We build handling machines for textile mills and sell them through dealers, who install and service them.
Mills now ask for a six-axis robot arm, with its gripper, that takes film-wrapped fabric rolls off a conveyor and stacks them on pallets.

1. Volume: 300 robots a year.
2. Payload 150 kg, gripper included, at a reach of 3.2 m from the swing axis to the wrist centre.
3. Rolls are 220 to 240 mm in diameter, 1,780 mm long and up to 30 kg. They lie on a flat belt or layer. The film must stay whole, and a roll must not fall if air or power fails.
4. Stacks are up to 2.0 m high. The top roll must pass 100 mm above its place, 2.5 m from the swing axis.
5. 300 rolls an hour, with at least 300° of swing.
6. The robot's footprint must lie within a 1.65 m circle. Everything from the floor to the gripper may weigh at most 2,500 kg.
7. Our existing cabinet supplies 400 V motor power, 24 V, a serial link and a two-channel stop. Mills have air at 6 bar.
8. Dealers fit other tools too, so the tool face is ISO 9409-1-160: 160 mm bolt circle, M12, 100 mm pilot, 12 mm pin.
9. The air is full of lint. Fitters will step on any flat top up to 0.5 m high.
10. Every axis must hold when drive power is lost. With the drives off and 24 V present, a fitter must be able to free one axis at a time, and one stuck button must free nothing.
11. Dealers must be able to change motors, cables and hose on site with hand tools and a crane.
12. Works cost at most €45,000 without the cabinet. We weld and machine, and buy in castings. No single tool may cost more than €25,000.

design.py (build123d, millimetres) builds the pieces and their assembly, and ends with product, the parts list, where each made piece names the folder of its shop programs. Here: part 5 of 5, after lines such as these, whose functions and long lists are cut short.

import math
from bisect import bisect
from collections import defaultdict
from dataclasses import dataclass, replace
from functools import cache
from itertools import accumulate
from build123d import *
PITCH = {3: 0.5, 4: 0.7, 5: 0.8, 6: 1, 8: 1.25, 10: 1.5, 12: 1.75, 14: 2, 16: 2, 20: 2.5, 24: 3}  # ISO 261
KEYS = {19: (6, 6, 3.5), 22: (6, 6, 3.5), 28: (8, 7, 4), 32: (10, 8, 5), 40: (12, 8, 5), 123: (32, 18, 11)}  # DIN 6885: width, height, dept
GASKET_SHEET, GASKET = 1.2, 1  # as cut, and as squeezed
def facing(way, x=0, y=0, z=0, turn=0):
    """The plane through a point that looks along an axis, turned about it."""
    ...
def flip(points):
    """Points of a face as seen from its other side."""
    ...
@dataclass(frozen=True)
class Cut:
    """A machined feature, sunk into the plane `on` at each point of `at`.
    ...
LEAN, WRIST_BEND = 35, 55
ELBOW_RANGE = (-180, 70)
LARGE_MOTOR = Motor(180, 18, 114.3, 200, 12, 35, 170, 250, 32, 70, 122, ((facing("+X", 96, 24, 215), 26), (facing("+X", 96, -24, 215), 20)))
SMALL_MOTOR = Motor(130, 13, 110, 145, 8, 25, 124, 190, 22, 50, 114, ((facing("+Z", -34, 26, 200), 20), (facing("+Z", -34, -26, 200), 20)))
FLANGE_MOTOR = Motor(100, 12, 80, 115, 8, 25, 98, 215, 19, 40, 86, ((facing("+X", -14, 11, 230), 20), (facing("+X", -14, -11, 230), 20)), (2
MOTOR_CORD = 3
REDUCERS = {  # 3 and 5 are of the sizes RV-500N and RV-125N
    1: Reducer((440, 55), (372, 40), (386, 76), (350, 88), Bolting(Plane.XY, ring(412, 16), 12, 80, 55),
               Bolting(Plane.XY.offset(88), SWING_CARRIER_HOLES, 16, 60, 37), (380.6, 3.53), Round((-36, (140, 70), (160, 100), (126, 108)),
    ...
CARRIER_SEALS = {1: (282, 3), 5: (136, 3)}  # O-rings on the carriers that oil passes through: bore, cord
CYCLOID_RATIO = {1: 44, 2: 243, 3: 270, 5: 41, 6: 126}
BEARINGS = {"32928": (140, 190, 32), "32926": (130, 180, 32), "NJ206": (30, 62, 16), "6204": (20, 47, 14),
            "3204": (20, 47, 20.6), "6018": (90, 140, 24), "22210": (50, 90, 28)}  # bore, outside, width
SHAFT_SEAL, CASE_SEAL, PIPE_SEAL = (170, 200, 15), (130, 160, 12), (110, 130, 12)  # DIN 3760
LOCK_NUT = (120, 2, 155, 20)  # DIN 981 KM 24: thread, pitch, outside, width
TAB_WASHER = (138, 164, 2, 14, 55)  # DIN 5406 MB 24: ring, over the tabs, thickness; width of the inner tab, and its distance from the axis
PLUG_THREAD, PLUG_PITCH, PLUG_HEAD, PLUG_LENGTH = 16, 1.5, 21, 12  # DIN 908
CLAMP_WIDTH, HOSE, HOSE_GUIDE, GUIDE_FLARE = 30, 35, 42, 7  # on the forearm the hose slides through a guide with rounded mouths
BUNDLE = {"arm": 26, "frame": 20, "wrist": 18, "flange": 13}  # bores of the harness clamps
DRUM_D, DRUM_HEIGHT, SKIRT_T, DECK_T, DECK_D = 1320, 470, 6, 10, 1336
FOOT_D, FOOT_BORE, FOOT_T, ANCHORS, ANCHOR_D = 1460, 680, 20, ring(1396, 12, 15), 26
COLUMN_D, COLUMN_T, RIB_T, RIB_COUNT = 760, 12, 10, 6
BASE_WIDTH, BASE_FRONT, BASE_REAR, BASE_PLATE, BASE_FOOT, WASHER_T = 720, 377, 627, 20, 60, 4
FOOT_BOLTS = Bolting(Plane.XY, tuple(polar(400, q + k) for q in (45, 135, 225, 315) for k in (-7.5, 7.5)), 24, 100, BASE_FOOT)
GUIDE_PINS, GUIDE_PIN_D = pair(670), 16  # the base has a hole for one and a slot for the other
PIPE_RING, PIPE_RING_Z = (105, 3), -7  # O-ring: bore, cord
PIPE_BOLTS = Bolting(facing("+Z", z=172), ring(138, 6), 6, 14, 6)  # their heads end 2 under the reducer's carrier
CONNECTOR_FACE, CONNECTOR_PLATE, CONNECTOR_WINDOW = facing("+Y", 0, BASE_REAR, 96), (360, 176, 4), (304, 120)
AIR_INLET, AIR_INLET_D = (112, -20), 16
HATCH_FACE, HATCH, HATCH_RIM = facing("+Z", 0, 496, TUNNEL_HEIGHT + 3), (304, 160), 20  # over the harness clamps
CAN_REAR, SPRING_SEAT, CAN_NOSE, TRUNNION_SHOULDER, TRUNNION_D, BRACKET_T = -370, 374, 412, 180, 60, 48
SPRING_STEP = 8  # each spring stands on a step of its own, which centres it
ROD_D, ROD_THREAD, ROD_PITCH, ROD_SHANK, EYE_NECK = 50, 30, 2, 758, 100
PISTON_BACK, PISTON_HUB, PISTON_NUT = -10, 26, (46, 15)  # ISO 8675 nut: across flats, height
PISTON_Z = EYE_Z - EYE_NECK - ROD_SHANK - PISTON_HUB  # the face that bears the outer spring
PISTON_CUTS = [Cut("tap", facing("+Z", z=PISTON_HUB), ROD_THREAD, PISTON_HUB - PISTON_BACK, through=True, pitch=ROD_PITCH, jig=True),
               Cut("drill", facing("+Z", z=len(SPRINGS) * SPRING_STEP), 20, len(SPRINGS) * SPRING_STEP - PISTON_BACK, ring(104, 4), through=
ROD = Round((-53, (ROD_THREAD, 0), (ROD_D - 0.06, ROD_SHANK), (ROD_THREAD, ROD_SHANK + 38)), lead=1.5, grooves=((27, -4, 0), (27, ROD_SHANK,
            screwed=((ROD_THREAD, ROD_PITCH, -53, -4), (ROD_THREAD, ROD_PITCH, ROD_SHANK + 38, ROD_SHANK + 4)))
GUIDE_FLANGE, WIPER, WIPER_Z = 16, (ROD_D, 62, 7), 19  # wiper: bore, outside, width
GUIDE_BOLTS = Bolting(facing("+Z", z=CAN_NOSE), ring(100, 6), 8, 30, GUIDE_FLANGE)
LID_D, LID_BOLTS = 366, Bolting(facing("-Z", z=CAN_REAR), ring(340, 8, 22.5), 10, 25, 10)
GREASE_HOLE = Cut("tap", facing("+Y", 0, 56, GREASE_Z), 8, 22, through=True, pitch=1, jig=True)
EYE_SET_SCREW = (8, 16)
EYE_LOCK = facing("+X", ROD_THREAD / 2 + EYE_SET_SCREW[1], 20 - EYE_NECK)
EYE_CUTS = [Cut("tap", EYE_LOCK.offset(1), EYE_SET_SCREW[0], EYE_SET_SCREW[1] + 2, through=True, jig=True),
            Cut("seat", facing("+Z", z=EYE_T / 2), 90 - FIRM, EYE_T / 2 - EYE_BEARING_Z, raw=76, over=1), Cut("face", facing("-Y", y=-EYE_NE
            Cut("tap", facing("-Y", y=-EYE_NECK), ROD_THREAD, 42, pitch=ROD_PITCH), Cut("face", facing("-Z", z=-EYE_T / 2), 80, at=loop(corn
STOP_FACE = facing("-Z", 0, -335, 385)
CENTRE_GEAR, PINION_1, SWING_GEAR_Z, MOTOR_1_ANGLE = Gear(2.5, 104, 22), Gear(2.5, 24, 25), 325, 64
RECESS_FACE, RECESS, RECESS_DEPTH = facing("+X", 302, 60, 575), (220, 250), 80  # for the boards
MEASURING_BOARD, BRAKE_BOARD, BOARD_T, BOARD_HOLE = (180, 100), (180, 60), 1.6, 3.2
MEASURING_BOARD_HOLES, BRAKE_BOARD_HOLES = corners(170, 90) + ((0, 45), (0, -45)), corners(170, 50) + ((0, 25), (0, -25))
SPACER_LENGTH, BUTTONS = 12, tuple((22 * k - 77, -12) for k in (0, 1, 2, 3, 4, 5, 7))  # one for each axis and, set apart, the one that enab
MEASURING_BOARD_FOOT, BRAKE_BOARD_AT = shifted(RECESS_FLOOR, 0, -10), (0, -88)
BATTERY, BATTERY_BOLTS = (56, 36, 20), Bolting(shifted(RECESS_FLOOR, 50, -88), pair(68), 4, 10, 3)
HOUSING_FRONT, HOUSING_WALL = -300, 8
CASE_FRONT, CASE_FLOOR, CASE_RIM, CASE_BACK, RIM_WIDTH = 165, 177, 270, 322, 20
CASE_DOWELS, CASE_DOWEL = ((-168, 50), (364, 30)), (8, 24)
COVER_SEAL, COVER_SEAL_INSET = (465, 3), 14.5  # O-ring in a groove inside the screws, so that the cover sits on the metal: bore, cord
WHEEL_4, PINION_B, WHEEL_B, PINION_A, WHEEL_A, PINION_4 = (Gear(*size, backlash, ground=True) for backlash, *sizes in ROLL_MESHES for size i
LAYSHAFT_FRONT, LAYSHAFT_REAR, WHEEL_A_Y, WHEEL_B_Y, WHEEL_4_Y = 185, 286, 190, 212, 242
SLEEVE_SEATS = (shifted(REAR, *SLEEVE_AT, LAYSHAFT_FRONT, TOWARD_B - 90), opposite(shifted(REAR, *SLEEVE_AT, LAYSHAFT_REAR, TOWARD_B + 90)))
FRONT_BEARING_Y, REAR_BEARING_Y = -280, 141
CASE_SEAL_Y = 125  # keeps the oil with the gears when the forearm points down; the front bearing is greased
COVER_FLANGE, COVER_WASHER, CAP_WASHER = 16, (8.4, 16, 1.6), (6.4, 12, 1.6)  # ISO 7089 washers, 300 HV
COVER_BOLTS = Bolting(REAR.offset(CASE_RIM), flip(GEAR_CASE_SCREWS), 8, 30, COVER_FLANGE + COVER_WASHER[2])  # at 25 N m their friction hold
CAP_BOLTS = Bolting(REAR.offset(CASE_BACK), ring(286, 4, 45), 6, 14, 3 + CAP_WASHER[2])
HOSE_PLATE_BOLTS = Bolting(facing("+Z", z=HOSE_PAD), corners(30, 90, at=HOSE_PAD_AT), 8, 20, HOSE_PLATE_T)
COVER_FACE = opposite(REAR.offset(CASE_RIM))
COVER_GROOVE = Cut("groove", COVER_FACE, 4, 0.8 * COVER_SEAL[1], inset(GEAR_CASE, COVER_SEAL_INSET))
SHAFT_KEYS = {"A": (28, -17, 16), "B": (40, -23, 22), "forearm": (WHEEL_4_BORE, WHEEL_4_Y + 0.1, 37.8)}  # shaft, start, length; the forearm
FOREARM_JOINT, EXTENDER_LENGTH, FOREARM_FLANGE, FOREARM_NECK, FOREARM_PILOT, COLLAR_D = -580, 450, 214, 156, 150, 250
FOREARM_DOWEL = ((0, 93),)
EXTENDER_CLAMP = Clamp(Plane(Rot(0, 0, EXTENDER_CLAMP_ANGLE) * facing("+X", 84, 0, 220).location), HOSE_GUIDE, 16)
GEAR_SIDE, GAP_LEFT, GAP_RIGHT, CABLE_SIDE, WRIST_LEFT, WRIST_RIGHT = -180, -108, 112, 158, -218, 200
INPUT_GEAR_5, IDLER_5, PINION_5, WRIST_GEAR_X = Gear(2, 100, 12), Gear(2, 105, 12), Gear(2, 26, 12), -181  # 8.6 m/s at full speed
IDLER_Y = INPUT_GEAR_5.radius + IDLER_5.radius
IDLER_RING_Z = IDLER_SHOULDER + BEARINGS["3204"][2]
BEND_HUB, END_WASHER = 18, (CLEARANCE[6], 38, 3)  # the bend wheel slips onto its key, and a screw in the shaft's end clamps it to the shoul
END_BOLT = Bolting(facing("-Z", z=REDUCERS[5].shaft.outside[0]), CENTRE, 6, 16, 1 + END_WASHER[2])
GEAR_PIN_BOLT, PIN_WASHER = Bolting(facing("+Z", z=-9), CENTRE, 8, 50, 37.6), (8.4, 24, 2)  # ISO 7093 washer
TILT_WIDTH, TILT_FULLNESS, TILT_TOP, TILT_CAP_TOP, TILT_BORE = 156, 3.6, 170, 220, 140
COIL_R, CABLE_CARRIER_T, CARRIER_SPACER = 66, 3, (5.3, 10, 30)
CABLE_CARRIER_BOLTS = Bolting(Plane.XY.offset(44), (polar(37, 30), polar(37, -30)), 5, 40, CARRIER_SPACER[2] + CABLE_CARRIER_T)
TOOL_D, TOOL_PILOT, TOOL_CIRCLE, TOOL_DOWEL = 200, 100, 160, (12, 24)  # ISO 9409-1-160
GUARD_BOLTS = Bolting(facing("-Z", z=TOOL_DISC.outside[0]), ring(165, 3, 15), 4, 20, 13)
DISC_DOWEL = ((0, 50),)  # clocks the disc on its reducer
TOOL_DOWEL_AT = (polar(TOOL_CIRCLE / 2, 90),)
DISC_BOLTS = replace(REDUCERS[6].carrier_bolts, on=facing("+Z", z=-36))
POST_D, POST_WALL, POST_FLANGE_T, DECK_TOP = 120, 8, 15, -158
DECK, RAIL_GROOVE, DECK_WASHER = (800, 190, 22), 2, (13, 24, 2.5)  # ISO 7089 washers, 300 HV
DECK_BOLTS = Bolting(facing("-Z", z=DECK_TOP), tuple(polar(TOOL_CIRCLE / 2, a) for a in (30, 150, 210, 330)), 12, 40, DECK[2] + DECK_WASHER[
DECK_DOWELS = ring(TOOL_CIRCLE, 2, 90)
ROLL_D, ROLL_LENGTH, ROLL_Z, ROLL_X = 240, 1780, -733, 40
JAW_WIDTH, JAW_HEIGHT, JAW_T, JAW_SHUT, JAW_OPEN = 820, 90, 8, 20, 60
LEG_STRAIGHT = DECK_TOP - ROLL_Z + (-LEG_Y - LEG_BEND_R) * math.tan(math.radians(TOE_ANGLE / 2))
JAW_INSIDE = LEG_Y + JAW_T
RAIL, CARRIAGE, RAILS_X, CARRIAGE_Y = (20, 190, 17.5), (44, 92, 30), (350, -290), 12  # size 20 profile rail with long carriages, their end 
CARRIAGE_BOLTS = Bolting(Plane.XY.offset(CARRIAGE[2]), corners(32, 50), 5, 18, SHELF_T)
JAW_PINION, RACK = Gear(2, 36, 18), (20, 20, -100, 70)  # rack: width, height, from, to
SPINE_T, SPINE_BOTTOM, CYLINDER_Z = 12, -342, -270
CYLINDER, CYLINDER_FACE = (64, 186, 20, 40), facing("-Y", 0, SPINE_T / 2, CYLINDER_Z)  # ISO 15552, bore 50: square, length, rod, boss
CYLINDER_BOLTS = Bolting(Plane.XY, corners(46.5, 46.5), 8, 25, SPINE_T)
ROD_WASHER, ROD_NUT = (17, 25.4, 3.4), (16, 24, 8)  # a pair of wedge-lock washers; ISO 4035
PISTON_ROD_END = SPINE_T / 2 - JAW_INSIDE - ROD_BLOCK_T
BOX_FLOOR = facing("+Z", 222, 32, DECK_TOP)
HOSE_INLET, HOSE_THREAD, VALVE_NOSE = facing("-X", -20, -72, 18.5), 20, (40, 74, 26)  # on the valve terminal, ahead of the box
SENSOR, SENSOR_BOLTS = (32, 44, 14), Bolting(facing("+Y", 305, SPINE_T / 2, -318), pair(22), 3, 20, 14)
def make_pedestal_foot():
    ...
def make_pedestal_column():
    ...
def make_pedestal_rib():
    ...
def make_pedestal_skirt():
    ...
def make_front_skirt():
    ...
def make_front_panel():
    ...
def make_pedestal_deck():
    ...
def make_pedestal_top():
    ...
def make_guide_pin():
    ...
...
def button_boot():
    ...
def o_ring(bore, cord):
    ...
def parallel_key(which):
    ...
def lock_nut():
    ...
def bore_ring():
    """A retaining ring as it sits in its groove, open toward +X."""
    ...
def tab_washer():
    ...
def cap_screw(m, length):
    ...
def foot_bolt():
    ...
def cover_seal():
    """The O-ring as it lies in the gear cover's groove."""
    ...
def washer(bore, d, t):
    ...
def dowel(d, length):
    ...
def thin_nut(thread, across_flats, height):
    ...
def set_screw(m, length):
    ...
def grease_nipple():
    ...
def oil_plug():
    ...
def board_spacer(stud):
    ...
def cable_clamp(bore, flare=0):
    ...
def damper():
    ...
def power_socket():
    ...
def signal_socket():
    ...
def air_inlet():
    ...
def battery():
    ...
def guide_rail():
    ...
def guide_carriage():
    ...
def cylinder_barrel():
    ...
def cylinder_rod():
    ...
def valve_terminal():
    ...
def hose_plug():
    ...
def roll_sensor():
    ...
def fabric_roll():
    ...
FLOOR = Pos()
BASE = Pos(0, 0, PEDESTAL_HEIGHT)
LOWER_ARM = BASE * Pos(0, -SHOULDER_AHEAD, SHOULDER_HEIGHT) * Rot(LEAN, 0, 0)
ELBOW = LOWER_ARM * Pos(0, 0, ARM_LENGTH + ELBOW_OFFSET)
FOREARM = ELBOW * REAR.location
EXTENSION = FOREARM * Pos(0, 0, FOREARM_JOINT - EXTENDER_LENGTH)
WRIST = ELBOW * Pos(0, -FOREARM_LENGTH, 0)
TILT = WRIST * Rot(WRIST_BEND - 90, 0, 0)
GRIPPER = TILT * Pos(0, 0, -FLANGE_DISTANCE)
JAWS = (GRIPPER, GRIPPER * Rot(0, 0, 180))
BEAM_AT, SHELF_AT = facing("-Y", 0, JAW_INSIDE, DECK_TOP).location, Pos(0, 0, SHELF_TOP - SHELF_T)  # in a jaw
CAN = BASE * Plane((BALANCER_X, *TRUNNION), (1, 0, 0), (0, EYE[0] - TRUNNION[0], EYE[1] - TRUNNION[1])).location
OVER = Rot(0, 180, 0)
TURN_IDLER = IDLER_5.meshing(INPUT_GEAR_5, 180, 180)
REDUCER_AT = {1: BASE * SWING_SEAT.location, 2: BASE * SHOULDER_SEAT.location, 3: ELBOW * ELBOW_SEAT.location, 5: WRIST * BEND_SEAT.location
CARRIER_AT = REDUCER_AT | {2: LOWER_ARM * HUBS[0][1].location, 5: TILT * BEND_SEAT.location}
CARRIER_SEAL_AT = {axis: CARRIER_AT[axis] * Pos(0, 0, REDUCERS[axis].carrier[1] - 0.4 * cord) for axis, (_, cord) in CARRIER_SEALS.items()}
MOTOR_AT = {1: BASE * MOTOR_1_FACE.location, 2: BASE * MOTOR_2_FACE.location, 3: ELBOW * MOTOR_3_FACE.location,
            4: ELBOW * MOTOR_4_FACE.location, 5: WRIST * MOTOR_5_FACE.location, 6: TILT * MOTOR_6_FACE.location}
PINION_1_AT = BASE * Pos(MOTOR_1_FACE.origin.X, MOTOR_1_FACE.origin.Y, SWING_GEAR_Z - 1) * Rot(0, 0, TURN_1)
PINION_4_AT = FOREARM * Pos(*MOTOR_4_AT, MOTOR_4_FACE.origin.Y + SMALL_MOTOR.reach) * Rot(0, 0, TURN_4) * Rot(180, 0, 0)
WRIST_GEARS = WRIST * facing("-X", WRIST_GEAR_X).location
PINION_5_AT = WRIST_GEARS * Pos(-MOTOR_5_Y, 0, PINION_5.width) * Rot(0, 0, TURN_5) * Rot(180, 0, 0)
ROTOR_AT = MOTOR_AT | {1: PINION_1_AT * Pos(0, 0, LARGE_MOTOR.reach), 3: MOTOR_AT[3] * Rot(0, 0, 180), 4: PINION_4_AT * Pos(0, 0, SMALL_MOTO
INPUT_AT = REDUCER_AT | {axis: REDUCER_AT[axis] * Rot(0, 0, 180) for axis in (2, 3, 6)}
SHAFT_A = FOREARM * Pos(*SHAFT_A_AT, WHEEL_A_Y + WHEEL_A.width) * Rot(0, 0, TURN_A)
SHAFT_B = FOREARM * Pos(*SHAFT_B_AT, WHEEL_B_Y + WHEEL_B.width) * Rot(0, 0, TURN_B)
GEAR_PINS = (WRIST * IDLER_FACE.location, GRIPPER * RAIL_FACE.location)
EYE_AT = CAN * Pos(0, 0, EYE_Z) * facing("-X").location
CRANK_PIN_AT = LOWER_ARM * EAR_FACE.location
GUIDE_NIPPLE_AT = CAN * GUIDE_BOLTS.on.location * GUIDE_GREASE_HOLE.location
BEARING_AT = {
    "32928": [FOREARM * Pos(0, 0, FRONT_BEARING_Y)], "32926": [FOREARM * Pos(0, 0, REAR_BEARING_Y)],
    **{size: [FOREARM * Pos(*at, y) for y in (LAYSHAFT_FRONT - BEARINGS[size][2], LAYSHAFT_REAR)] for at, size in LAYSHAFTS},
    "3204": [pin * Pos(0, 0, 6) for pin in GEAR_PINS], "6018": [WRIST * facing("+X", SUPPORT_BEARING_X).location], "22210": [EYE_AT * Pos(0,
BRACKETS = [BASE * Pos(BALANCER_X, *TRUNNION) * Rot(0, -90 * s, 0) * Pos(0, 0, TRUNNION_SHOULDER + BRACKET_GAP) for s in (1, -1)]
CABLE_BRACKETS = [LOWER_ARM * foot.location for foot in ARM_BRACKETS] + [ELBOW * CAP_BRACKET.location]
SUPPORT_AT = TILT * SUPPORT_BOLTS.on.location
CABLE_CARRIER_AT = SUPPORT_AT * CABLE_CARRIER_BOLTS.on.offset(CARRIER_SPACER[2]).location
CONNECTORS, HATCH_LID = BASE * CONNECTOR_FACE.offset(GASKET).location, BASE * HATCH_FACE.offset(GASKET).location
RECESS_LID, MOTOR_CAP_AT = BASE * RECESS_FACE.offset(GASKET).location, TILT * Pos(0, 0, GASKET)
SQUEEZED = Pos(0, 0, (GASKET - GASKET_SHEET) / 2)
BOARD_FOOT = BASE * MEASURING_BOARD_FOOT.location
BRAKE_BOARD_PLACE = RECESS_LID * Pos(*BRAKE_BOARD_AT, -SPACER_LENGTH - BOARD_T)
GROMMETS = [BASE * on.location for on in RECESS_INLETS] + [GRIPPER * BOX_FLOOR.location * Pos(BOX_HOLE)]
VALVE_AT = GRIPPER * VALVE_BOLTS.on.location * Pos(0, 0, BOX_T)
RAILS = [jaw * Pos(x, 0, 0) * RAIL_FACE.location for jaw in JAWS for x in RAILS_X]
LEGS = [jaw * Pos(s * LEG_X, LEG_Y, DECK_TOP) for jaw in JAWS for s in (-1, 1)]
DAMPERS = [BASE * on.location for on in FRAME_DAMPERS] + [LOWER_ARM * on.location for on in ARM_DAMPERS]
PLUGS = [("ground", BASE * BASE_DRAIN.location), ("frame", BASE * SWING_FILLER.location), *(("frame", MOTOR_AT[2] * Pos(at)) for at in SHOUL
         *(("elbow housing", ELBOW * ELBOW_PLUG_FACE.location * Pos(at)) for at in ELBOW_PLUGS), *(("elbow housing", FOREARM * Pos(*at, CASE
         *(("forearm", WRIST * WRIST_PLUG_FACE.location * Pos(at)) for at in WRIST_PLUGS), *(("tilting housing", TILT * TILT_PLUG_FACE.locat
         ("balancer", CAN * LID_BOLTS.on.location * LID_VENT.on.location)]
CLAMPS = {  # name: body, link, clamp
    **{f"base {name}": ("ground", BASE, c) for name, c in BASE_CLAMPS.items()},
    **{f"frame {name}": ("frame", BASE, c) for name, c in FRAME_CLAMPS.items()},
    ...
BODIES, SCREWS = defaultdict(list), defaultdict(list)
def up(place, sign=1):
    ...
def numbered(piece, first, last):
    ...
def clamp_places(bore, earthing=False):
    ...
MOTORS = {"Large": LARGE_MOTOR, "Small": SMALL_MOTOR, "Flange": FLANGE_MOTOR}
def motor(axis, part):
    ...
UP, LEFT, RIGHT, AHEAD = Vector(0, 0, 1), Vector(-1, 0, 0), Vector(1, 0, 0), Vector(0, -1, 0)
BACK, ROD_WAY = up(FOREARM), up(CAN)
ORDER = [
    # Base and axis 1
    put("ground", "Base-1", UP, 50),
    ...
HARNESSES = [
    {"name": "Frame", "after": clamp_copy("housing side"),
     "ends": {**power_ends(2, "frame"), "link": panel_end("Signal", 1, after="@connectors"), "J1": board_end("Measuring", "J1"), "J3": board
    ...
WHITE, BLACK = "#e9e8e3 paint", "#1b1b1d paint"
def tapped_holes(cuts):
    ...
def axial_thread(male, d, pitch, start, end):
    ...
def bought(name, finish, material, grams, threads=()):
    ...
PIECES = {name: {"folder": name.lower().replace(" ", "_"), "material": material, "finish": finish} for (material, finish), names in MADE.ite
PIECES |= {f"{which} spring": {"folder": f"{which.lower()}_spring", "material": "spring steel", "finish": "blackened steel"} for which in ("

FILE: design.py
for name, threads in (("Balancer rod", ROD.threads()), ("Balancer piston", tapped_holes(PISTON_CUTS)), ("Rod eye", tapped_holes(EYE_CUTS))):
    PIECES[name]["threads"] = threads
for size, rating, masses in (("Large", "5.5 kW 28 N m", (15500, 6000, 3000, 300)), ("Small", "3 kW 12 N m", (6500, 2400, 1200, 250)), ("Flange", "2 kW 6.4 N m", (4300, 1600, 800, 250))):
    for part, finish, grams in zip(("case", "rotor", "brake", "resolver"), (WHITE, "steel", "blackened steel", "copper"), masses):
        PIECES[f"{size} motor {part}"] = bought(f"AC servo motor 400 V {rating}, 4500 rpm at most, with 24 V holding brake and resolver", finish, "steel", grams,
                                                tapped_holes(rotor_holes(MOTORS[size])) * (part == "rotor"))
    PIECES[f"{size} motor seal"] = {"bought": f"ORING {MOTORS[size].seal}x{MOTOR_CORD}", "material": "rubber NBR"}
for axis, torque, masses in ((1, 3136, (36000, 44000, 5000)), (2, 5400, (26000, 40000, 1200)), (3, 4900, (22000, 34000, 1100)), (5, 1225, (5200, 8300, 400)), (6, 600, (3300, 5200, 250))):
    unit = f"{'hollow ' * (axis == 1)}cycloidal reducer {CYCLOID_RATIO[axis]}:1, {torque} N m, with main bearings and output seal"
    PIECES[f"Reducer {axis} case"] = bought(unit, WHITE if axis in (3, 6) else "blackened steel", "steel", masses[0])
    PIECES[f"Reducer {axis} carrier"] = bought(unit, "steel", "steel", masses[1], tapped_holes(carrier_holes(axis)))
    PIECES[f"Reducer {axis} seal"] = {"bought": "ORING {}x{}".format(*REDUCERS[axis].seal), "material": "rubber NBR"}
    PIECES[f"Reducer {axis} input"] = bought(unit, "steel", "steel", masses[2], tapped_holes({1: [SLEEVE_THREADS], 5: [END_BOLT.tapped()]}.get(axis, [])))
for size, kind, grams in (("32928", "taper roller", 2500), ("32926", "taper roller", 2400), ("NJ206", "cylindrical roller", 210), ("6204", "ball", 110), ("3204", "double-row ball", 160),
                          ("6018", "greased and sealed (2RS) ball", 1150), ("22210", "greased and sealed (BS2-2210-2RS) spherical roller", 700)):
    for part, share in (("inner", 0.35), ("outer", 0.65)):
        PIECES[f"Bearing {size} {part}"] = bought("{} bearing {}, {} x {} x {}".format(kind, size, *BEARINGS[size]), "steel", "bearing steel 100Cr6", round(grams * share))
# Black screws are class 12.9 and torqued; zinc ones are class 8.8. All go in with medium thread-locker, which also seals their threads.
PIECES |= {f"Screw M{m}x{length}": {"bought": f"ISO4762 M{m}x{length}", "finish": "blackened steel" if m > 6 else "zinc steel"} for m, length in SCREWS}
PIECES["Screw M12x50"]["finish"] = WHITE  # painted with the arm
PIECES |= {c.piece: bought(f"DIN 3015 cable clamp, two halves with rubber insert, bore {c.bore}", "black plastic", "PA6", 70 if c.bore > 32 else 45) for _, _, c in CLAMPS.values() if not c.earthing}
for name, form, (d, _, length) in zip(("First", "Second", "Forearm"), "AAB", SHAFT_KEYS.values()):
    PIECES[f"{name} key"] = bought("DIN 6885 {} parallel key {} x {} x {}".format(form, *KEYS[d][:2], length), "steel", "steel C45", round(KEYS[d][0] * KEYS[d][1] * length * 0.007))
PIECES |= {
    "Foot bolt": {"bought": "ISO4017 M24x100"}, "Foot washer": {"bought": "ISO7089 M24"}, "Cap washer": {"bought": "ISO7089 M6"}, "Deck washer": {"bought": "ISO7089 M12"}, "Rod nut": {"bought": "ISO4035 M16x1.5"},
    "Cover washer": {"bought": "ISO7089 M8"}, "Gear cover seal": bought("O-ring {} x {}, NBR 70".format(*COVER_SEAL), "black rubber", "rubber NBR", 13),
    "Carrier spacer": bought("spacer sleeve {} x {} x {}".format(*CARRIER_SPACER), "zinc steel", "steel", 13),
    EXTENDER_CLAMP.piece: bought(f"sliding guide for conduit, two halves with rounded mouths, bore {HOSE_GUIDE}, holes as DIN 3015", "black plastic", "PA6", 70),
    "Screen clamp": bought(f"DIN 3015 clamp of aluminium, two halves with a tinned copper mesh insert for cable screens, bore {BUNDLE['frame']}", "aluminium", "aluminium", 160),
    "Dowel": {"bought": "ISO2338 8x24"}, "Tool dowel": {"bought": "ISO2338 12x24"},
    "Eye set screw": {"bought": "ISO4026 M{}x{}".format(*EYE_SET_SCREW)}, "Pipe ring": {"bought": "ORING {}x{}".format(*PIPE_RING), "material": "rubber NBR"},
    **{f"Carrier {axis} seal": {"bought": "ORING {}x{}".format(*size), "material": "rubber NBR"} for axis, size in CARRIER_SEALS.items()},
    "Piston nut": bought("ISO 8675 thin lock nut M30 x 2", "blackened steel", "steel", 130, [axial_thread(False, ROD_THREAD, ROD_PITCH, 0, PISTON_NUT[1])]),
    "Grease nipple": bought("DIN 71412 A grease nipple M8 x 1", "zinc steel", "steel", 4, [axial_thread(True, 8, 1, 0, -5.5)]),
    "Tab washer": bought("DIN 5406 tab lock washer MB 24", "steel", "steel", 105),
    "Idler ring": bought("DIN 472 retaining ring 47 x 1.75", "blackened steel", "spring steel", 6) | {"flexible": True},
    "Rod washer": bought("pair of wedge-lock washers for M16", "zinc steel", "steel", 7),
    "Button boot": bought("sealing boot with plunger for a push button, hole 16", "black rubber", "silicone", 1),
    "Case seal": bought("radial shaft seal 130 x 160 x 12", "black rubber", "rubber NBR", 95),
    "Rod wiper": bought("metal-cased rod wiper {} x {} x {}".format(*WIPER), "black rubber", "rubber NBR", 15),
    "Pin washer": bought("ISO 7093 washer 8", "zinc steel", "steel", 6),
    "Shaft seal": bought("radial shaft seal 170 x 200 x 15", "black rubber", "rubber NBR", 160),
    "Pipe seal": bought("radial shaft seal 110 x 130 x 12", "black rubber", "rubber NBR", 60),
    "Forearm nut": bought("DIN 981 lock nut KM 24, M120 x 2", "steel", "steel", 1080, [axial_thread(False, *LOCK_NUT[:2], 0, LOCK_NUT[3])]),
    "Oil plug": bought("DIN 908 magnetic screw plug M16 x 1.5 with sealing ring", "zinc steel", "steel", 22, [axial_thread(True, PLUG_THREAD, PLUG_PITCH, 0, -PLUG_LENGTH)]),
    "Damper": bought("polyurethane buffer on a steel plate, 68 x 44 x 32", "black rubber", "steel", 210),
    "Board stud": bought("brass spacer M3 x 12, male and female", "brass", "brass", 3, [axial_thread(True, 3, PITCH[3], 0, -5), axial_thread(False, 3, PITCH[3], SPACER_LENGTH, 4)]),
    "Board spacer": bought("brass spacer M3 x 12, female", "brass", "brass", 2, [axial_thread(False, 3, PITCH[3], SPACER_LENGTH, 0)]),
    "Grommet": bought("slit cable grommet, bore 16, for a hole of 32", "black rubber", "rubber EPDM", 9),
    "Battery": bought("encoder backup battery pack 3.6 V, primary, fused", "blue plastic", "ABS", 60),
    "Power socket": bought("heavy-duty bulkhead connector 10B, 18 poles and a multiple PE terminal, 500 V 16 A", "grey paint", "aluminium", 220),
    "Signal socket": bought("M23 flange socket, 12 poles", "nickel", "brass", 45),
    "Air inlet": bought("bulkhead push-in fitting for 8 mm hose, M16 x 1", "nickel", "brass", 30, [axial_thread(True, AIR_INLET_D, 1, 0, -16)]),
    "Guide rail": bought("linear guide size 20, rail 190 with long carriage, 92 long with its end wipers, 350 N m", "steel", "steel", 420),
    "Guide carriage": bought("linear guide size 20, rail 190 with long carriage, 92 long with its end wipers, 350 N m", "steel", "steel", 390, tapped_holes([CARRIAGE_BOLTS.tapped()])),
    "Cylinder barrel": bought("pneumatic cylinder ISO 15552, 50 x 80, 10 bar, long rod, two switches", "aluminium", "aluminium", 1300, tapped_holes([CYLINDER_BOLTS.tapped()])),
    "Cylinder rod": bought("pneumatic cylinder ISO 15552, 50 x 80, 10 bar, long rod, two switches", "chrome", "steel", 650, [axial_thread(True, 16, 1.5, PISTON_ROD_END, PISTON_ROD_END + 32)]),
    "Valve terminal": bought("valve terminal 24 V 2 W: bistable 5/2 solenoid valve, non-return valve, exhaust throttles and three sensor inputs", "grey plastic", "PA6-GF30", 480,
                             Cut("tap", HOSE_INLET, HOSE_THREAD, 13, pitch=1.5).threads()),
    "Hose plug": bought("hybrid plug for air and signals, angled, with coupling nut and conduit fitting", "black plastic", "PA6", 60, [axial_thread(True, HOSE_THREAD, 1.5, 0, -10)]),
    "Roll sensor": bought("photoelectric sensor 24 V, M8 socket", "black plastic", "ABS", 40),
    "Fabric roll": bought("roll of fabric in film, on a card core", "#3f5c58 plastic", "fabric", 29000) | {"prop": True},
}


def hinge(name, on, moves, place, *travel):
    return {"name": name, "type": "hinge", "on": on, "moves": moves, "at": place.position, "axis": up(place), **({"range": travel} if travel else {})}


def geared(follows, drive, follower, driver, pieces):
    return {"follows": follows, "drive": drive, "ratio": -driver.teeth / follower.teeth, "between": [f"{name}-1" for name in pieces]}


def reduced(axis, follows, drive, sign):
    return {"follows": follows, "drive": drive, "ratio": sign * CYCLOID_RATIO[axis], "between": [f"Reducer {axis} input-1", f"Reducer {axis} carrier-1"], "unit": True}


ACROSS = facing("+X").location
RACK_FEED = math.radians(JAW_PINION.radius)

if __name__ == "__main__":
    assembly = Compound(children=[
        FLOOR * make_pedestal_foot(),  # Pedestal foot-1
        Pos(0, 0, FOOT_T) * make_pedestal_column(),  # Pedestal column-1
        *[Rot(0, 0, 30 + 360 * k / RIB_COUNT) * facing("-Y", COLUMN_D / 2, RIB_T / 2, FOOT_T).location * make_pedestal_rib() for k in range(RIB_COUNT)],  # Pedestal rib
        Pos(0, 0, FOOT_T) * make_pedestal_skirt(),  # Pedestal skirt-1
        FLOOR * make_front_skirt(),  # Front skirt-1
        FLOOR * make_front_panel(),  # Front panel-1
        Pos(0, 0, DRUM_HEIGHT - DECK_T) * make_pedestal_deck(),  # Pedestal deck-1
        BASE * make_pedestal_top(),  # Pedestal top-1
        *[BASE * Pos(at) * make_guide_pin() for at in GUIDE_PINS],  # Guide pin
        *[BASE * place * washer(25, 44, WASHER_T) for place in FOOT_BOLTS.places()],  # Foot washer
        *[BASE * place * foot_bolt() for place in FOOT_BOLTS.places(WASHER_T)],  # Foot bolt
        BASE * make_base(),  # Base-1
        BASE * PIPE_BOLTS.on.location * make_cable_pipe(),  # Cable pipe-1
        BASE * PIPE_BOLTS.on.offset(PIPE_RING_Z).location * o_ring(*PIPE_RING),  # Pipe ring-1
        CARRIER_SEAL_AT[1] * o_ring(*CARRIER_SEALS[1]),  # Carrier 1 seal-1
        CARRIER_SEAL_AT[5] * o_ring(*CARRIER_SEALS[5]),  # Carrier 5 seal-1
        BASE * HATCH_FACE.location * SQUEEZED * make_hatch_gasket(),  # Hatch gasket-1
        HATCH_LID * make_hatch_cover(),  # Hatch cover-1
        BASE * CONNECTOR_FACE.location * SQUEEZED * make_connector_gasket(),  # Connector gasket-1
        CONNECTORS * make_connector_plate(),  # Connector plate-1
        *[CONNECTORS * b.on.location * power_socket() for b in SOCKET_BOLTS[:2]],  # Power socket
        *[CONNECTORS * b.on.location * signal_socket() for b in SOCKET_BOLTS[2:]],  # Signal socket
        CONNECTORS * Pos(*AIR_INLET, CONNECTOR_PLATE[2]) * air_inlet(),  # Air inlet-1
        REDUCER_AT[1] * reducer_case(1),  # Reducer 1 case-1
        CARRIER_AT[1] * reducer_carrier(1),  # Reducer 1 carrier-1
        INPUT_AT[1] * reducer_input(1),  # Reducer 1 input-1
        REDUCER_AT[1] * REDUCERS[1].case_bolts.on.offset(0.4 * REDUCERS[1].seal[1]).location * o_ring(*REDUCERS[1].seal),  # Reducer 1 seal-1
        REDUCER_AT[2] * reducer_case(2),  # Reducer 2 case-1
        CARRIER_AT[2] * reducer_carrier(2),  # Reducer 2 carrier-1
        INPUT_AT[2] * reducer_input(2),  # Reducer 2 input-1
        REDUCER_AT[2] * REDUCERS[2].case_bolts.on.offset(0.4 * REDUCERS[2].seal[1]).location * o_ring(*REDUCERS[2].seal),  # Reducer 2 seal-1
        REDUCER_AT[3] * reducer_case(3),  # Reducer 3 case-1
        CARRIER_AT[3] * reducer_carrier(3),  # Reducer 3 carrier-1
        INPUT_AT[3] * reducer_input(3),  # Reducer 3 input-1
        REDUCER_AT[3] * REDUCERS[3].case_bolts.on.offset(0.4 * REDUCERS[3].seal[1]).location * o_ring(*REDUCERS[3].seal),  # Reducer 3 seal-1
        REDUCER_AT[5] * reducer_case(5),  # Reducer 5 case-1
        CARRIER_AT[5] * reducer_carrier(5),  # Reducer 5 carrier-1
        INPUT_AT[5] * reducer_input(5),  # Reducer 5 input-1
        REDUCER_AT[5] * REDUCERS[5].case_bolts.on.offset(0.4 * REDUCERS[5].seal[1]).location * o_ring(*REDUCERS[5].seal),  # Reducer 5 seal-1
        REDUCER_AT[6] * reducer_case(6),  # Reducer 6 case-1
        CARRIER_AT[6] * reducer_carrier(6),  # Reducer 6 carrier-1
        INPUT_AT[6] * reducer_input(6),  # Reducer 6 input-1
        REDUCER_AT[6] * REDUCERS[6].case_bolts.on.offset(0.4 * REDUCERS[6].seal[1]).location * o_ring(*REDUCERS[6].seal),  # Reducer 6 seal-1
        *[MOTOR_AT[axis] * motor_case(LARGE_MOTOR) for axis in (1, 2, 3)],  # Large motor case
        *[ROTOR_AT[axis] * motor_rotor(LARGE_MOTOR) for axis in (1, 2, 3)],  # Large motor rotor
        *[MOTOR_AT[axis] * motor_brake(LARGE_MOTOR) for axis in (1, 2, 3)],  # Large motor brake
        *[MOTOR_AT[axis] * motor_resolver(LARGE_MOTOR) for axis in (1, 2, 3)],  # Large motor resolver
        *[MOTOR_AT[axis] * Pos(0, 0, 0.4 * MOTOR_CORD) * o_ring(LARGE_MOTOR.seal, MOTOR_CORD) for axis in (1, 2, 3)],  # Large motor seal
        *[MOTOR_AT[axis] * motor_case(SMALL_MOTOR) for axis in (4, 5)],  # Small motor case
        *[ROTOR_AT[axis] * motor_rotor(SMALL_MOTOR) for axis in (4, 5)],  # Small motor rotor
        *[MOTOR_AT[axis] * motor_brake(SMALL_MOTOR) for axis in (4, 5)],  # Small motor brake
        *[MOTOR_AT[axis] * motor_resolver(SMALL_MOTOR) for axis in (4, 5)],  # Small motor resolver
        *[MOTOR_AT[axis] * Pos(0, 0, 0.4 * MOTOR_CORD) * o_ring(SMALL_MOTOR.seal, MOTOR_CORD) for axis in (4, 5)],  # Small motor seal
        MOTOR_AT[6] * motor_case(FLANGE_MOTOR),  # Flange motor case-1
        ROTOR_AT[6] * motor_rotor(FLANGE_MOTOR),  # Flange motor rotor-1
        MOTOR_AT[6] * motor_brake(FLANGE_MOTOR),  # Flange motor brake-1
        MOTOR_AT[6] * motor_resolver(FLANGE_MOTOR),  # Flange motor resolver-1
        MOTOR_AT[6] * Pos(0, 0, 0.4 * MOTOR_CORD) * o_ring(FLANGE_MOTOR.seal, MOTOR_CORD),  # Flange motor seal-1
        BASE * Pos(0, 0, SWING_GEAR_Z) * make_centre_gear(),  # Centre gear-1
        PINION_1_AT * make_swing_pinion(),  # Swing pinion-1
        BASE * make_turning_frame(),  # Turning frame-1
        *[place * OVER * lip_seal(*PIPE_SEAL) for place in (BASE * Pos(0, 0, 370), FOREARM * Pos(0, 0, CASE_BACK))],  # Pipe seal
        BASE * STOP_FACE.location * make_stop_pin(),  # Stop pin-1
        BASE * make_harness_plate(),  # Harness plate-1
        *[BOARD_FOOT * Pos(at) * board_spacer(True) for at in MEASURING_BOARD_HOLES],  # Board stud
        BOARD_FOOT * Pos(0, 0, SPACER_LENGTH) * make_measuring_board(),  # Measuring board-1
        *[place * grommet() for place in GROMMETS],  # Grommet
        BASE * BATTERY_BOLTS.on.location * battery(),  # Battery-1
        *[BRAKE_BOARD_PLACE * Pos(*at, BOARD_T) * board_spacer(False) for at in BRAKE_BOARD_HOLES],  # Board spacer
        BRAKE_BOARD_PLACE * make_brake_board(),  # Brake board-1
        BASE * RECESS_FACE.location * SQUEEZED * make_board_cover_gasket(),  # Board cover gasket-1
        RECESS_LID * make_board_cover(),  # Board cover-1
        *[RECESS_LID * Pos(BRAKE_BOARD_AT) * Pos(at) * button_boot() for at in BUTTONS],  # Button boot
        LOWER_ARM * make_lower_arm(),  # Lower arm-1
        *[place * damper() for place in DAMPERS],  # Damper
        *[place * make_cable_bracket() for place in CABLE_BRACKETS],  # Cable bracket
        CRANK_PIN_AT * make_crank_pin(),  # Crank pin-1
        CRANK_PIN_AT * make_crank_spacer(),  # Crank spacer-1
        *[place * make_trunnion_bracket() for place in BRACKETS],  # Trunnion bracket
        *[place * make_trunnion_bush() for place in BRACKETS],  # Trunnion bush
        *[place * GREASE_HOLE.on.location * grease_nipple() for place in BRACKETS],  # Grease nipple
        GUIDE_NIPPLE_AT * grease_nipple(),  # Grease nipple-3
        CAN * make_balancer_housing(),  # Balancer housing-1
        CAN * LID_BOLTS.on.location * make_balancer_lid(),  # Balancer lid-1
        CAN * GUIDE_BOLTS.on.location * make_guide_bush(),  # Guide bush-1
        CAN * GUIDE_BOLTS.on.offset(WIPER_Z).location * rod_wiper(),  # Rod wiper-1
        CAN * Pos(0, 0, PISTON_Z) * make_outer_spring(),  # Outer spring-1
        CAN * Pos(0, 0, PISTON_Z + SPRING_STEP) * make_inner_spring(),  # Inner spring-1
        CAN * Pos(0, 0, PISTON_Z) * make_balancer_piston(),  # Balancer piston-1
        CAN * Pos(0, 0, PISTON_Z + PISTON_BACK) * OVER * thin_nut(ROD_THREAD, *PISTON_NUT),  # Piston nut-1
        CAN * Pos(0, 0, PISTON_Z + PISTON_HUB) * make_balancer_rod(),  # Balancer rod-1
        EYE_AT * make_rod_eye(),  # Rod eye-1
        EYE_AT * EYE_LOCK.location * set_screw(*EYE_SET_SCREW),  # Eye set screw-1
        ELBOW * make_elbow_housing(),  # Elbow housing-1
        ELBOW * HOSE_PLATE_BOLTS.on.location * make_hose_plate(),  # Hose plate-1
        PINION_4_AT * make_roll_pinion(),  # Roll pinion-1
        SHAFT_A * make_first_layshaft(),  # First layshaft-1
        SHAFT_A * parallel_key("A"),  # First key-1
        SHAFT_A * Pos(0, 0, -WHEEL_A.width) * make_first_wheel(),  # First wheel-1
        *[ELBOW * seat.location * make_eccentric_sleeve() for seat in SLEEVE_SEATS],  # Eccentric sleeve
        SHAFT_B * make_second_layshaft(),  # Second layshaft-1
        SHAFT_B * parallel_key("B"),  # Second key-1
        SHAFT_B * Pos(0, 0, -WHEEL_B.width) * make_second_wheel(),  # Second wheel-1
        FOREARM * Pos(0, 0, WHEEL_4_Y) * make_roll_wheel(),  # Roll wheel-1
        FOREARM * parallel_key("forearm"),  # Forearm key-1
        FOREARM * Pos(0, 0, REAR_BEARING_Y + BEARINGS["32926"][2]) * make_bearing_spacer(),  # Bearing spacer-1
        FOREARM * Pos(0, 0, WHEEL_4_Y + WHEEL_4.width) * Rot(0, 0, 180) * tab_washer(),  # Tab washer-1
        FOREARM * Pos(0, 0, WHEEL_4_Y + WHEEL_4.width + TAB_WASHER[2]) * lock_nut(),  # Forearm nut-1
        ELBOW * COVER_FACE.offset(-COVER_GROOVE.depth / 2).location * cover_seal(),  # Gear cover seal-1
        ELBOW * make_gear_cover(),  # Gear cover-1

        *[ELBOW * place * washer(*COVER_WASHER) for place in COVER_BOLTS.places(-COVER_WASHER[2])],  # Cover washer
        FOREARM * Pos(0, 0, CASE_BACK) * make_cable_cap(),  # Cable cap-1
        *[ELBOW * place * washer(*CAP_WASHER) for place in CAP_BOLTS.places(-CAP_WASHER[2])],  # Cap washer
        FOREARM * Pos(0, 0, HOUSING_FRONT) * lip_seal(*SHAFT_SEAL),  # Shaft seal-1
        FOREARM * Pos(0, 0, CASE_SEAL_Y) * lip_seal(*CASE_SEAL),  # Case seal-1
        FOREARM * make_forearm_shaft(),  # Forearm shaft-1
        EXTENSION * make_extender(),  # Extender-1
        *[FOREARM * Pos(*at, CASE_RIM - 13) * dowel(*CASE_DOWEL) for at in flip(CASE_DOWELS)],  # Dowel
        *[EXTENSION * Pos(*FOREARM_DOWEL[0], z) * dowel(*CASE_DOWEL) for z in (EXTENDER_LENGTH - 11, -13)],  # Dowel
        *[GRIPPER * Pos(*at, DECK_TOP - 13) * dowel(*CASE_DOWEL) for at in DECK_DOWELS],  # Dowel
        *[GRIPPER * Pos(*at, -DISC_BOLTS.on.origin.Z - 13) * dowel(*CASE_DOWEL) for at in DISC_DOWEL],  # Dowel
        WRIST * make_wrist_fork(),  # Wrist fork-1
        PINION_5_AT * make_bend_pinion(),  # Bend pinion-1
        WRIST_GEARS * Pos(-IDLER_Y, 0) * Rot(0, 0, TURN_IDLER) * make_bend_idler(),  # Bend idler-1
        WRIST_GEARS * Pos(-IDLER_Y, 0, IDLER_RING_Z) * bore_ring(),  # Idler ring-1
        WRIST_GEARS * Rot(0, 0, 180) * make_bend_wheel(),  # Bend wheel-1
        WRIST_GEARS * Pos(0, 0, BEND_HUB) * make_end_washer(),  # End washer-1
        *[place * make_gear_pin() for place in GEAR_PINS],  # Gear pin
        *[place * Pos(0, 0, 26.6) * washer(*PIN_WASHER) for place in GEAR_PINS],  # Pin washer
        WRIST * facing("+X", GEAR_SIDE - GASKET).location * SQUEEZED * make_wrist_gear_gasket(),  # Wrist gear gasket-1
        WRIST * facing("+X", CABLE_SIDE).location * SQUEEZED * make_wrist_gasket(),  # Wrist gasket-1
        WRIST * make_wrist_gear_cover(),  # Wrist gear cover-1
        WRIST * make_wrist_cable_cover(),  # Wrist cable cover-1
        TILT * make_tilting_housing(),  # Tilting housing-1
        SUPPORT_AT * make_support_shaft(),  # Support shaft-1
        *[SUPPORT_AT * place * washer(*CARRIER_SPACER) for place in CABLE_CARRIER_BOLTS.places(-CABLE_CARRIER_BOLTS.grip)],  # Carrier spacer
        CABLE_CARRIER_AT * make_cable_carrier(),  # Cable carrier-1
        TILT * Pos(0, 0, TILT_TOP) * SQUEEZED * make_motor_cap_gasket(),  # Motor cap gasket-1
        MOTOR_CAP_AT * make_motor_cap(),  # Motor cap-1
        GRIPPER * OVER * GUARD_BOLTS.on.location * make_guard_ring(),  # Guard ring-1
        GRIPPER * OVER * make_tool_disc(),  # Tool disc-1
        GRIPPER * Pos(*TOOL_DOWEL_AT[0], -11) * dowel(*TOOL_DOWEL),  # Tool dowel-1
        GRIPPER * make_post_head(),  # Post head-1
        GRIPPER * Pos(0, 0, DECK_TOP + POST_FLANGE_T) * make_post_tube(),  # Post tube-1
        GRIPPER * Pos(0, 0, DECK_TOP) * make_post_foot(),  # Post foot-1
        GRIPPER * make_gripper_deck(),  # Gripper deck-1
        *[GRIPPER * place * washer(*DECK_WASHER) for place in DECK_BOLTS.places(-DECK_WASHER[2])],  # Deck washer
        GRIPPER * make_gripper_spine(),  # Gripper spine-1
        *[place * guide_rail() for place in RAILS],  # Guide rail
        *[place * Pos(0, CARRIAGE_Y) * guide_carriage() for place in RAILS],  # Guide carriage
        GRIPPER * CYLINDER_FACE.location * cylinder_barrel(),  # Cylinder barrel-1
        GRIPPER * CYLINDER_FACE.location * cylinder_rod(),  # Cylinder rod-1
        GRIPPER * make_rod_block(),  # Rod block-1
        GRIPPER * facing("-Y", 0, JAW_INSIDE, CYLINDER_Z).location * washer(*ROD_WASHER),  # Rod washer-1
        GRIPPER * facing("-Y", 0, JAW_INSIDE - ROD_WASHER[2], CYLINDER_Z).location * thin_nut(*ROD_NUT),  # Rod nut-1
        GEAR_PINS[1] * Pos(0, 0, 10) * Rot(0, 0, 180 / JAW_PINION.teeth) * make_jaw_pinion(),  # Jaw pinion-1
        *[jaw * BEAM_AT * make_jaw_beam() for jaw in JAWS],  # Jaw beam
        *[jaw * SHELF_AT * make_jaw_shelf() for jaw in JAWS],  # Jaw shelf
        *[jaw * make_jaw_rack() for jaw in JAWS],  # Jaw rack
        *[place * make_jaw_leg() for place in LEGS],  # Jaw leg
        *[place * Pos(0, 0, -LEG_STRAIGHT) * make_jaw_liner() for place in LEGS],  # Jaw liner
        GRIPPER * SENSOR_BOLTS.on.location * roll_sensor(),  # Roll sensor-1
        GRIPPER * BOX_FLOOR.location * make_valve_box(),  # Valve box-1
        GRIPPER * BOX_FLOOR.location * make_valve_box_lid(),  # Valve box lid-1
        VALVE_AT * valve_terminal(),  # Valve terminal-1
        VALVE_AT * HOSE_INLET.location * hose_plug(),  # Hose plug-1
        GRIPPER * facing("+X", ROLL_X, 0, ROLL_Z).location * fabric_roll(),  # Fabric roll-1
        *[place * bearing_ring("32928", inner=True) for place in BEARING_AT["32928"]],  # Bearing 32928 inner
        *[place * bearing_ring("32928", inner=False) for place in BEARING_AT["32928"]],  # Bearing 32928 outer
        *[place * bearing_ring("32926", inner=True) for place in BEARING_AT["32926"]],  # Bearing 32926 inner
        *[place * bearing_ring("32926", inner=False) for place in BEARING_AT["32926"]],  # Bearing 32926 outer
        *[place * bearing_ring("NJ206", inner=True) for place in BEARING_AT["NJ206"]],  # Bearing NJ206 inner
        *[place * bearing_ring("NJ206", inner=False) for place in BEARING_AT["NJ206"]],  # Bearing NJ206 outer
        *[place * bearing_ring("6204", inner=True) for place in BEARING_AT["6204"]],  # Bearing 6204 inner
        *[place * bearing_ring("6204", inner=False) for place in BEARING_AT["6204"]],  # Bearing 6204 outer
        *[place * bearing_ring("3204", inner=True) for place in BEARING_AT["3204"]],  # Bearing 3204 inner
        *[place * bearing_ring("3204", inner=False) for place in BEARING_AT["3204"]],  # Bearing 3204 outer
        *[place * bearing_ring("6018", inner=True) for place in BEARING_AT["6018"]],  # Bearing 6018 inner
        *[place * bearing_ring("6018", inner=False) for place in BEARING_AT["6018"]],  # Bearing 6018 outer
        *[place * bearing_ring("22210", inner=True) for place in BEARING_AT["22210"]],  # Bearing 22210 inner
        *[place * bearing_ring("22210", inner=False) for place in BEARING_AT["22210"]],  # Bearing 22210 outer
        *[place * oil_plug() for _, place in PLUGS],  # Oil plug
        *[place * cable_clamp(BUNDLE["flange"]) for place in clamp_places(BUNDLE["flange"])],  # Clamp 13
        *[place * cable_clamp(BUNDLE["wrist"]) for place in clamp_places(BUNDLE["wrist"])],  # Clamp 18
        *[place * cable_clamp(BUNDLE["frame"]) for place in clamp_places(BUNDLE["frame"])],  # Clamp 20
        *[place * cable_clamp(BUNDLE["frame"]) for place in clamp_places(BUNDLE["frame"], earthing=True)],  # Screen clamp
        *[place * cable_clamp(BUNDLE["arm"]) for place in clamp_places(BUNDLE["arm"])],  # Clamp 26
        *[place * cable_clamp(HOSE) for place in clamp_places(HOSE)],  # Clamp 35
        *[place * cable_clamp(HOSE_GUIDE, GUIDE_FLARE) for place in clamp_places(HOSE_GUIDE)],  # Clamp 42
        *[place * cap_screw(3, 6) for place in SCREWS[3, 6]],  # Screw M3x6
        *[place * cap_screw(3, 8) for place in SCREWS[3, 8]],  # Screw M3x8
        *[place * cap_screw(3, 20) for place in SCREWS[3, 20]],  # Screw M3x20
        *[place * cap_screw(4, 10) for place in SCREWS[4, 10]],  # Screw M4x10
        *[place * cap_screw(4, 20) for place in SCREWS[4, 20]],  # Screw M4x20
        *[place * cap_screw(5, 10) for place in SCREWS[5, 10]],  # Screw M5x10
        *[place * cap_screw(5, 12) for place in SCREWS[5, 12]],  # Screw M5x12
        *[place * cap_screw(5, 18) for place in SCREWS[5, 18]],  # Screw M5x18
        *[place * cap_screw(5, 20) for place in SCREWS[5, 20]],  # Screw M5x20
        *[place * cap_screw(5, 40) for place in SCREWS[5, 40]],  # Screw M5x40
        *[place * cap_screw(6, 10) for place in SCREWS[6, 10]],  # Screw M6x10
        *[place * cap_screw(6, 12) for place in SCREWS[6, 12]],  # Screw M6x12
        *[place * cap_screw(6, 14) for place in SCREWS[6, 14]],  # Screw M6x14
        *[place * cap_screw(6, 16) for place in SCREWS[6, 16]],  # Screw M6x16
        *[place * cap_screw(6, 20) for place in SCREWS[6, 20]],  # Screw M6x20
        *[place * cap_screw(6, 25) for place in SCREWS[6, 25]],  # Screw M6x25
        *[place * cap_screw(6, 35) for place in SCREWS[6, 35]],  # Screw M6x35
        *[place * cap_screw(6, 45) for place in SCREWS[6, 45]],  # Screw M6x45
        *[place * cap_screw(6, 50) for place in SCREWS[6, 50]],  # Screw M6x50
        *[place * cap_screw(6, 65) for place in SCREWS[6, 65]],  # Screw M6x65
        *[place * cap_screw(6, 70) for place in SCREWS[6, 70]],  # Screw M6x70
        *[place * cap_screw(8, 20) for place in SCREWS[8, 20]],  # Screw M8x20
        *[place * cap_screw(8, 25) for place in SCREWS[8, 25]],  # Screw M8x25
        *[place * cap_screw(8, 30) for place in SCREWS[8, 30]],  # Screw M8x30
        *[place * cap_screw(8, 40) for place in SCREWS[8, 40]],  # Screw M8x40
        *[place * cap_screw(8, 50) for place in SCREWS[8, 50]],  # Screw M8x50
        *[place * cap_screw(10, 25) for place in SCREWS[10, 25]],  # Screw M10x25
        *[place * cap_screw(10, 35) for place in SCREWS[10, 35]],  # Screw M10x35
        *[place * cap_screw(10, 80) for place in SCREWS[10, 80]],  # Screw M10x80
        *[place * cap_screw(10, 100) for place in SCREWS[10, 100]],  # Screw M10x100
        *[place * cap_screw(12, 30) for place in SCREWS[12, 30]],  # Screw M12x30
        *[place * cap_screw(12, 35) for place in SCREWS[12, 35]],  # Screw M12x35
        *[place * cap_screw(12, 40) for place in SCREWS[12, 40]],  # Screw M12x40
        *[place * cap_screw(12, 50) for place in SCREWS[12, 50]],  # Screw M12x50
        *[place * cap_screw(12, 60) for place in SCREWS[12, 60]],  # Screw M12x60
        *[place * cap_screw(12, 80) for place in SCREWS[12, 80]],  # Screw M12x80
        *[place * cap_screw(14, 25) for place in SCREWS[14, 25]],  # Screw M14x25
        *[place * cap_screw(16, 50) for place in SCREWS[16, 50]],  # Screw M16x50
        *[place * cap_screw(16, 60) for place in SCREWS[16, 60]],  # Screw M16x60
    ])

    product = {
        "name": "Six-axis palletizing robot for fabric rolls, 150 kg at 3.2 m",
        "yearly": 300,
        "pieces": PIECES,
        "bodies": BODIES,
        "joins": [
            # MAG fillet welds
            *[[f"Pedestal {a}", f"Pedestal {b}", "weld"] for a, b in (("column-1", "foot-1"), ("top-1", "column-1"), ("deck-1", "column-1"))],
            *[[skirt, other, "weld"] for skirt in ("Pedestal skirt-1", "Front skirt-1") for other in ("Pedestal foot-1", "Pedestal deck-1")],
            *[[rib, other, "weld"] for rib in numbered("Pedestal rib", 1, RIB_COUNT) for other in ("Pedestal foot-1", "Pedestal column-1")],
            ["Post tube-1", "Post foot-1", "weld"], ["Post head-1", "Post tube-1", "weld"],
            *[[f"Jaw shelf-{k}", f"Jaw beam-{k}", "weld"] for k in (1, 2)],  # stitched in a fixture, to keep the shelf flat
            *[[f"Jaw liner-{k}", f"Jaw leg-{k}", "glue"] for k in (1, 2, 3, 4)],
            ["Idler ring-1", "Bend idler-1", "snap"],
            *[[a, b, "press"] for a, b in (
                ("Guide pin-1", "Pedestal top-1"), ("Guide pin-2", "Pedestal top-1"), ("Dowel-1", "Elbow housing-1"), ("Dowel-2", "Elbow housing-1"),
                ("Dowel-3", "Forearm shaft-1"), ("Dowel-4", "Wrist fork-1"), ("Dowel-5", "Gripper deck-1"), ("Dowel-6", "Gripper deck-1"), ("Dowel-7", "Tool disc-1"), ("Tool dowel-1", "Tool disc-1"),
                ("Pipe seal-1", "Turning frame-1"), ("Pipe seal-2", "Gear cover-1"), ("Shaft seal-1", "Elbow housing-1"), ("Case seal-1", "Elbow housing-1"),
                ("Rod wiper-1", "Guide bush-1"), *((boot, "Board cover-1") for boot in numbered("Button boot", 1, len(BUTTONS))),
                ("Trunnion bush-1", "Trunnion bracket-1"), ("Trunnion bush-2", "Trunnion bracket-2"),
                ("Grommet-1", "Turning frame-1"), ("Grommet-2", "Turning frame-1"), ("Grommet-3", "Gripper deck-1"),
                ("Swing pinion-1", motor(1, "rotor")), ("Roll pinion-1", motor(4, "rotor")), ("Bend pinion-1", motor(5, "rotor")),  # keyed, and put on warm
                ("First wheel-1", "First layshaft-1"), ("Second wheel-1", "Second layshaft-1"),
                ("Roll wheel-1", "Forearm shaft-1"),  # shrunk on: the fit alone holds 3400 N m, and the key backs it up
                *((f"Bearing {size} inner-{k}", f"{name} layshaft-1") for name, size in (("First", "6204"), ("Second", "NJ206")) for k in (1, 2)),
                ("Bearing 32928 outer-1", "Elbow housing-1"), ("Bearing 32926 outer-1", "Elbow housing-1"), ("Bearing 32928 inner-1", "Forearm shaft-1"),
                ("Bearing 6018 inner-1", "Support shaft-1"), ("Bearing 22210 outer-1", "Rod eye-1"),
                ("Bearing 3204 outer-1", "Bend idler-1"), ("Bearing 3204 outer-2", "Jaw pinion-1"))],
        ],
        "joints": [
            hinge("swing", "ground", "frame", REDUCER_AT[1], -170, 170),
            hinge("shoulder", "frame", "lower arm", REDUCER_AT[2] * OVER, -65 - LEAN, 85 - LEAN),
            hinge("elbow", "lower arm", "elbow housing", REDUCER_AT[3] * OVER, *ELBOW_RANGE),
            hinge("forearm roll", "elbow housing", "forearm", FOREARM, -300, 300),
            hinge("wrist bend", "forearm", "tilting housing", WRIST * ACROSS, -130 - WRIST_BEND, 130 - WRIST_BEND),
            hinge("flange turn", "tilting housing", "gripper", REDUCER_AT[6], -360, 360),
            {"name": "front jaw", "type": "slide", "on": "gripper", "moves": "front jaw", "at": RAILS[0].position, "axis": AHEAD, "range": [-JAW_SHUT, JAW_OPEN]},
            {"name": "rear jaw", "type": "slide", "on": "gripper", "moves": "rear jaw", "at": RAILS[2].position, "axis": -AHEAD, "range": [-JAW_SHUT, JAW_OPEN]},
            hinge("jaw pinion", "gripper", "jaw pinion", GEAR_PINS[1]),
            hinge("balancer rock", "frame", "balancer", CAN * ACROSS),
            {"name": "balancer stroke", "type": "slide", "on": "balancer", "moves": "balancer rod", "at": CAN.position, "axis": ROD_WAY},
            hinge("centre gear", "frame", "centre gear", REDUCER_AT[1]),
            hinge("rotor 1", "frame", "rotor 1", MOTOR_AT[1]),
            hinge("rotor 2", "frame", "rotor 2", MOTOR_AT[2]),
            hinge("rotor 3", "elbow housing", "rotor 3", MOTOR_AT[3]),
            hinge("second layshaft", "elbow housing", "second layshaft", SHAFT_B),
            hinge("first layshaft", "elbow housing", "first layshaft", SHAFT_A),
            hinge("rotor 4", "elbow housing", "rotor 4", MOTOR_AT[4] * OVER),
            hinge("bend wheel", "forearm", "bend wheel", REDUCER_AT[5]),
            hinge("idler", "forearm", "idler", GEAR_PINS[0] * OVER),
            hinge("rotor 5", "forearm", "rotor 5", MOTOR_AT[5]),
            hinge("rotor 6", "tilting housing", "rotor 6", MOTOR_AT[6] * OVER),
        ],
        "loops": [{"between": ["balancer rod", "lower arm"], "at": EYE_AT.position, "axis": RIGHT}],
        "springs": [{"copy": f"{which} spring-1", "from": ["balancer rod", (CAN * Pos(0, 0, PISTON_Z + step)).position], "to": ["balancer", (CAN * Pos(0, 0, SPRING_SEAT + step)).position]}
                    for which, step in (("Outer", 0), ("Inner", SPRING_STEP))],
        "couples": [
            reduced(1, "centre gear", "swing", -1), geared("rotor 1", "centre gear", PINION_1, CENTRE_GEAR, ("Swing pinion", "Centre gear")),
            reduced(2, "rotor 2", "shoulder", 1),
            reduced(3, "rotor 3", "elbow", -1),
            geared("second layshaft", "forearm roll", PINION_B, WHEEL_4, ("Second layshaft", "Roll wheel")),
            geared("first layshaft", "second layshaft", PINION_A, WHEEL_B, ("First layshaft", "Second wheel")),
            geared("rotor 4", "first layshaft", PINION_4, WHEEL_A, ("Roll pinion", "First wheel")),
            reduced(5, "bend wheel", "wrist bend", 1), geared("idler", "bend wheel", IDLER_5, INPUT_GEAR_5, ("Bend idler", "Bend wheel")),
            geared("rotor 5", "idler", PINION_5, IDLER_5, ("Bend pinion", "Bend idler")),
            reduced(6, "rotor 6", "flange turn", 1),
            {"follows": "jaw pinion", "drive": "front jaw", "ratio": 1 / RACK_FEED, "between": ["Jaw pinion-1", "Jaw rack-1"]},
            {"follows": "rear jaw", "drive": "jaw pinion", "ratio": RACK_FEED, "between": ["Jaw rack-2", "Jaw pinion-1"]},
        ],
        # With 150 kg on a level forearm, axis 3 bears 4800 N m, and the balancer leaves axis 2 at most 5350 N m, at 30 degrees of lean.
        "drives": [
            *[{"joint": joint, "by": [motor(axis, "case"), motor(axis, "rotor")], "rated": rated, "peak": peak, "speed": speed, "brake": True}
              for axis, (joint, rated, peak, speed) in enumerate((("swing", 3100, 7800, 100), ("shoulder", 5400, 13500, 90), ("elbow", 4900, 12250, 90),
                                                                  ("forearm roll", 1135, 2800, 170), ("wrist bend", 1135, 2800, 120), ("flange turn", 570, 1400, 190)), 1)],
            {"joint": "front jaw", "by": ["Cylinder barrel-1", "Cylinder rod-1"], "rated": 990, "peak": 990, "speed": 150},  # pulling, at 6 bar
        ],
        "tools": [{"on": "Tool disc-1", "at": GRIPPER.position, "payload_kg": 150}],  # the gripper counts toward it
        "harnesses": HARNESSES,
        "order": ORDER,
        "show": [
            {"move": {"shoulder": -25, "elbow": 5, "wrist bend": 20}, "seconds": 1.2},
            {"move": {"swing": 60, "forearm roll": 12, "flange turn": 45}, "seconds": 1.3},
            {"move": {"swing": 80, "shoulder": 14, "elbow": -8, "forearm roll": 0, "wrist bend": -6, "flange turn": 80}, "seconds": 1.4},
            {"move": {"front jaw": JAW_OPEN}, "seconds": 0.6},
            {"move": {"front jaw": 0}, "seconds": 0.6},
            {"move": {"swing": 0, "shoulder": 0, "elbow": 0, "wrist bend": 0, "flange turn": 0}, "seconds": 1.8},
        ],
        "stands": False,  # anchored to the floor by twelve M24, in a fenced cell
        "mounted": ["Pedestal foot-1"],
        "spec": {
            "grams": 2040000,  # the arm 1280 kg; estimated: pedestal 700 kg, gripper 60 kg
            "volts": 400,
            "mates": [["Tool disc-1", "PCD 160"]],
        },
    }
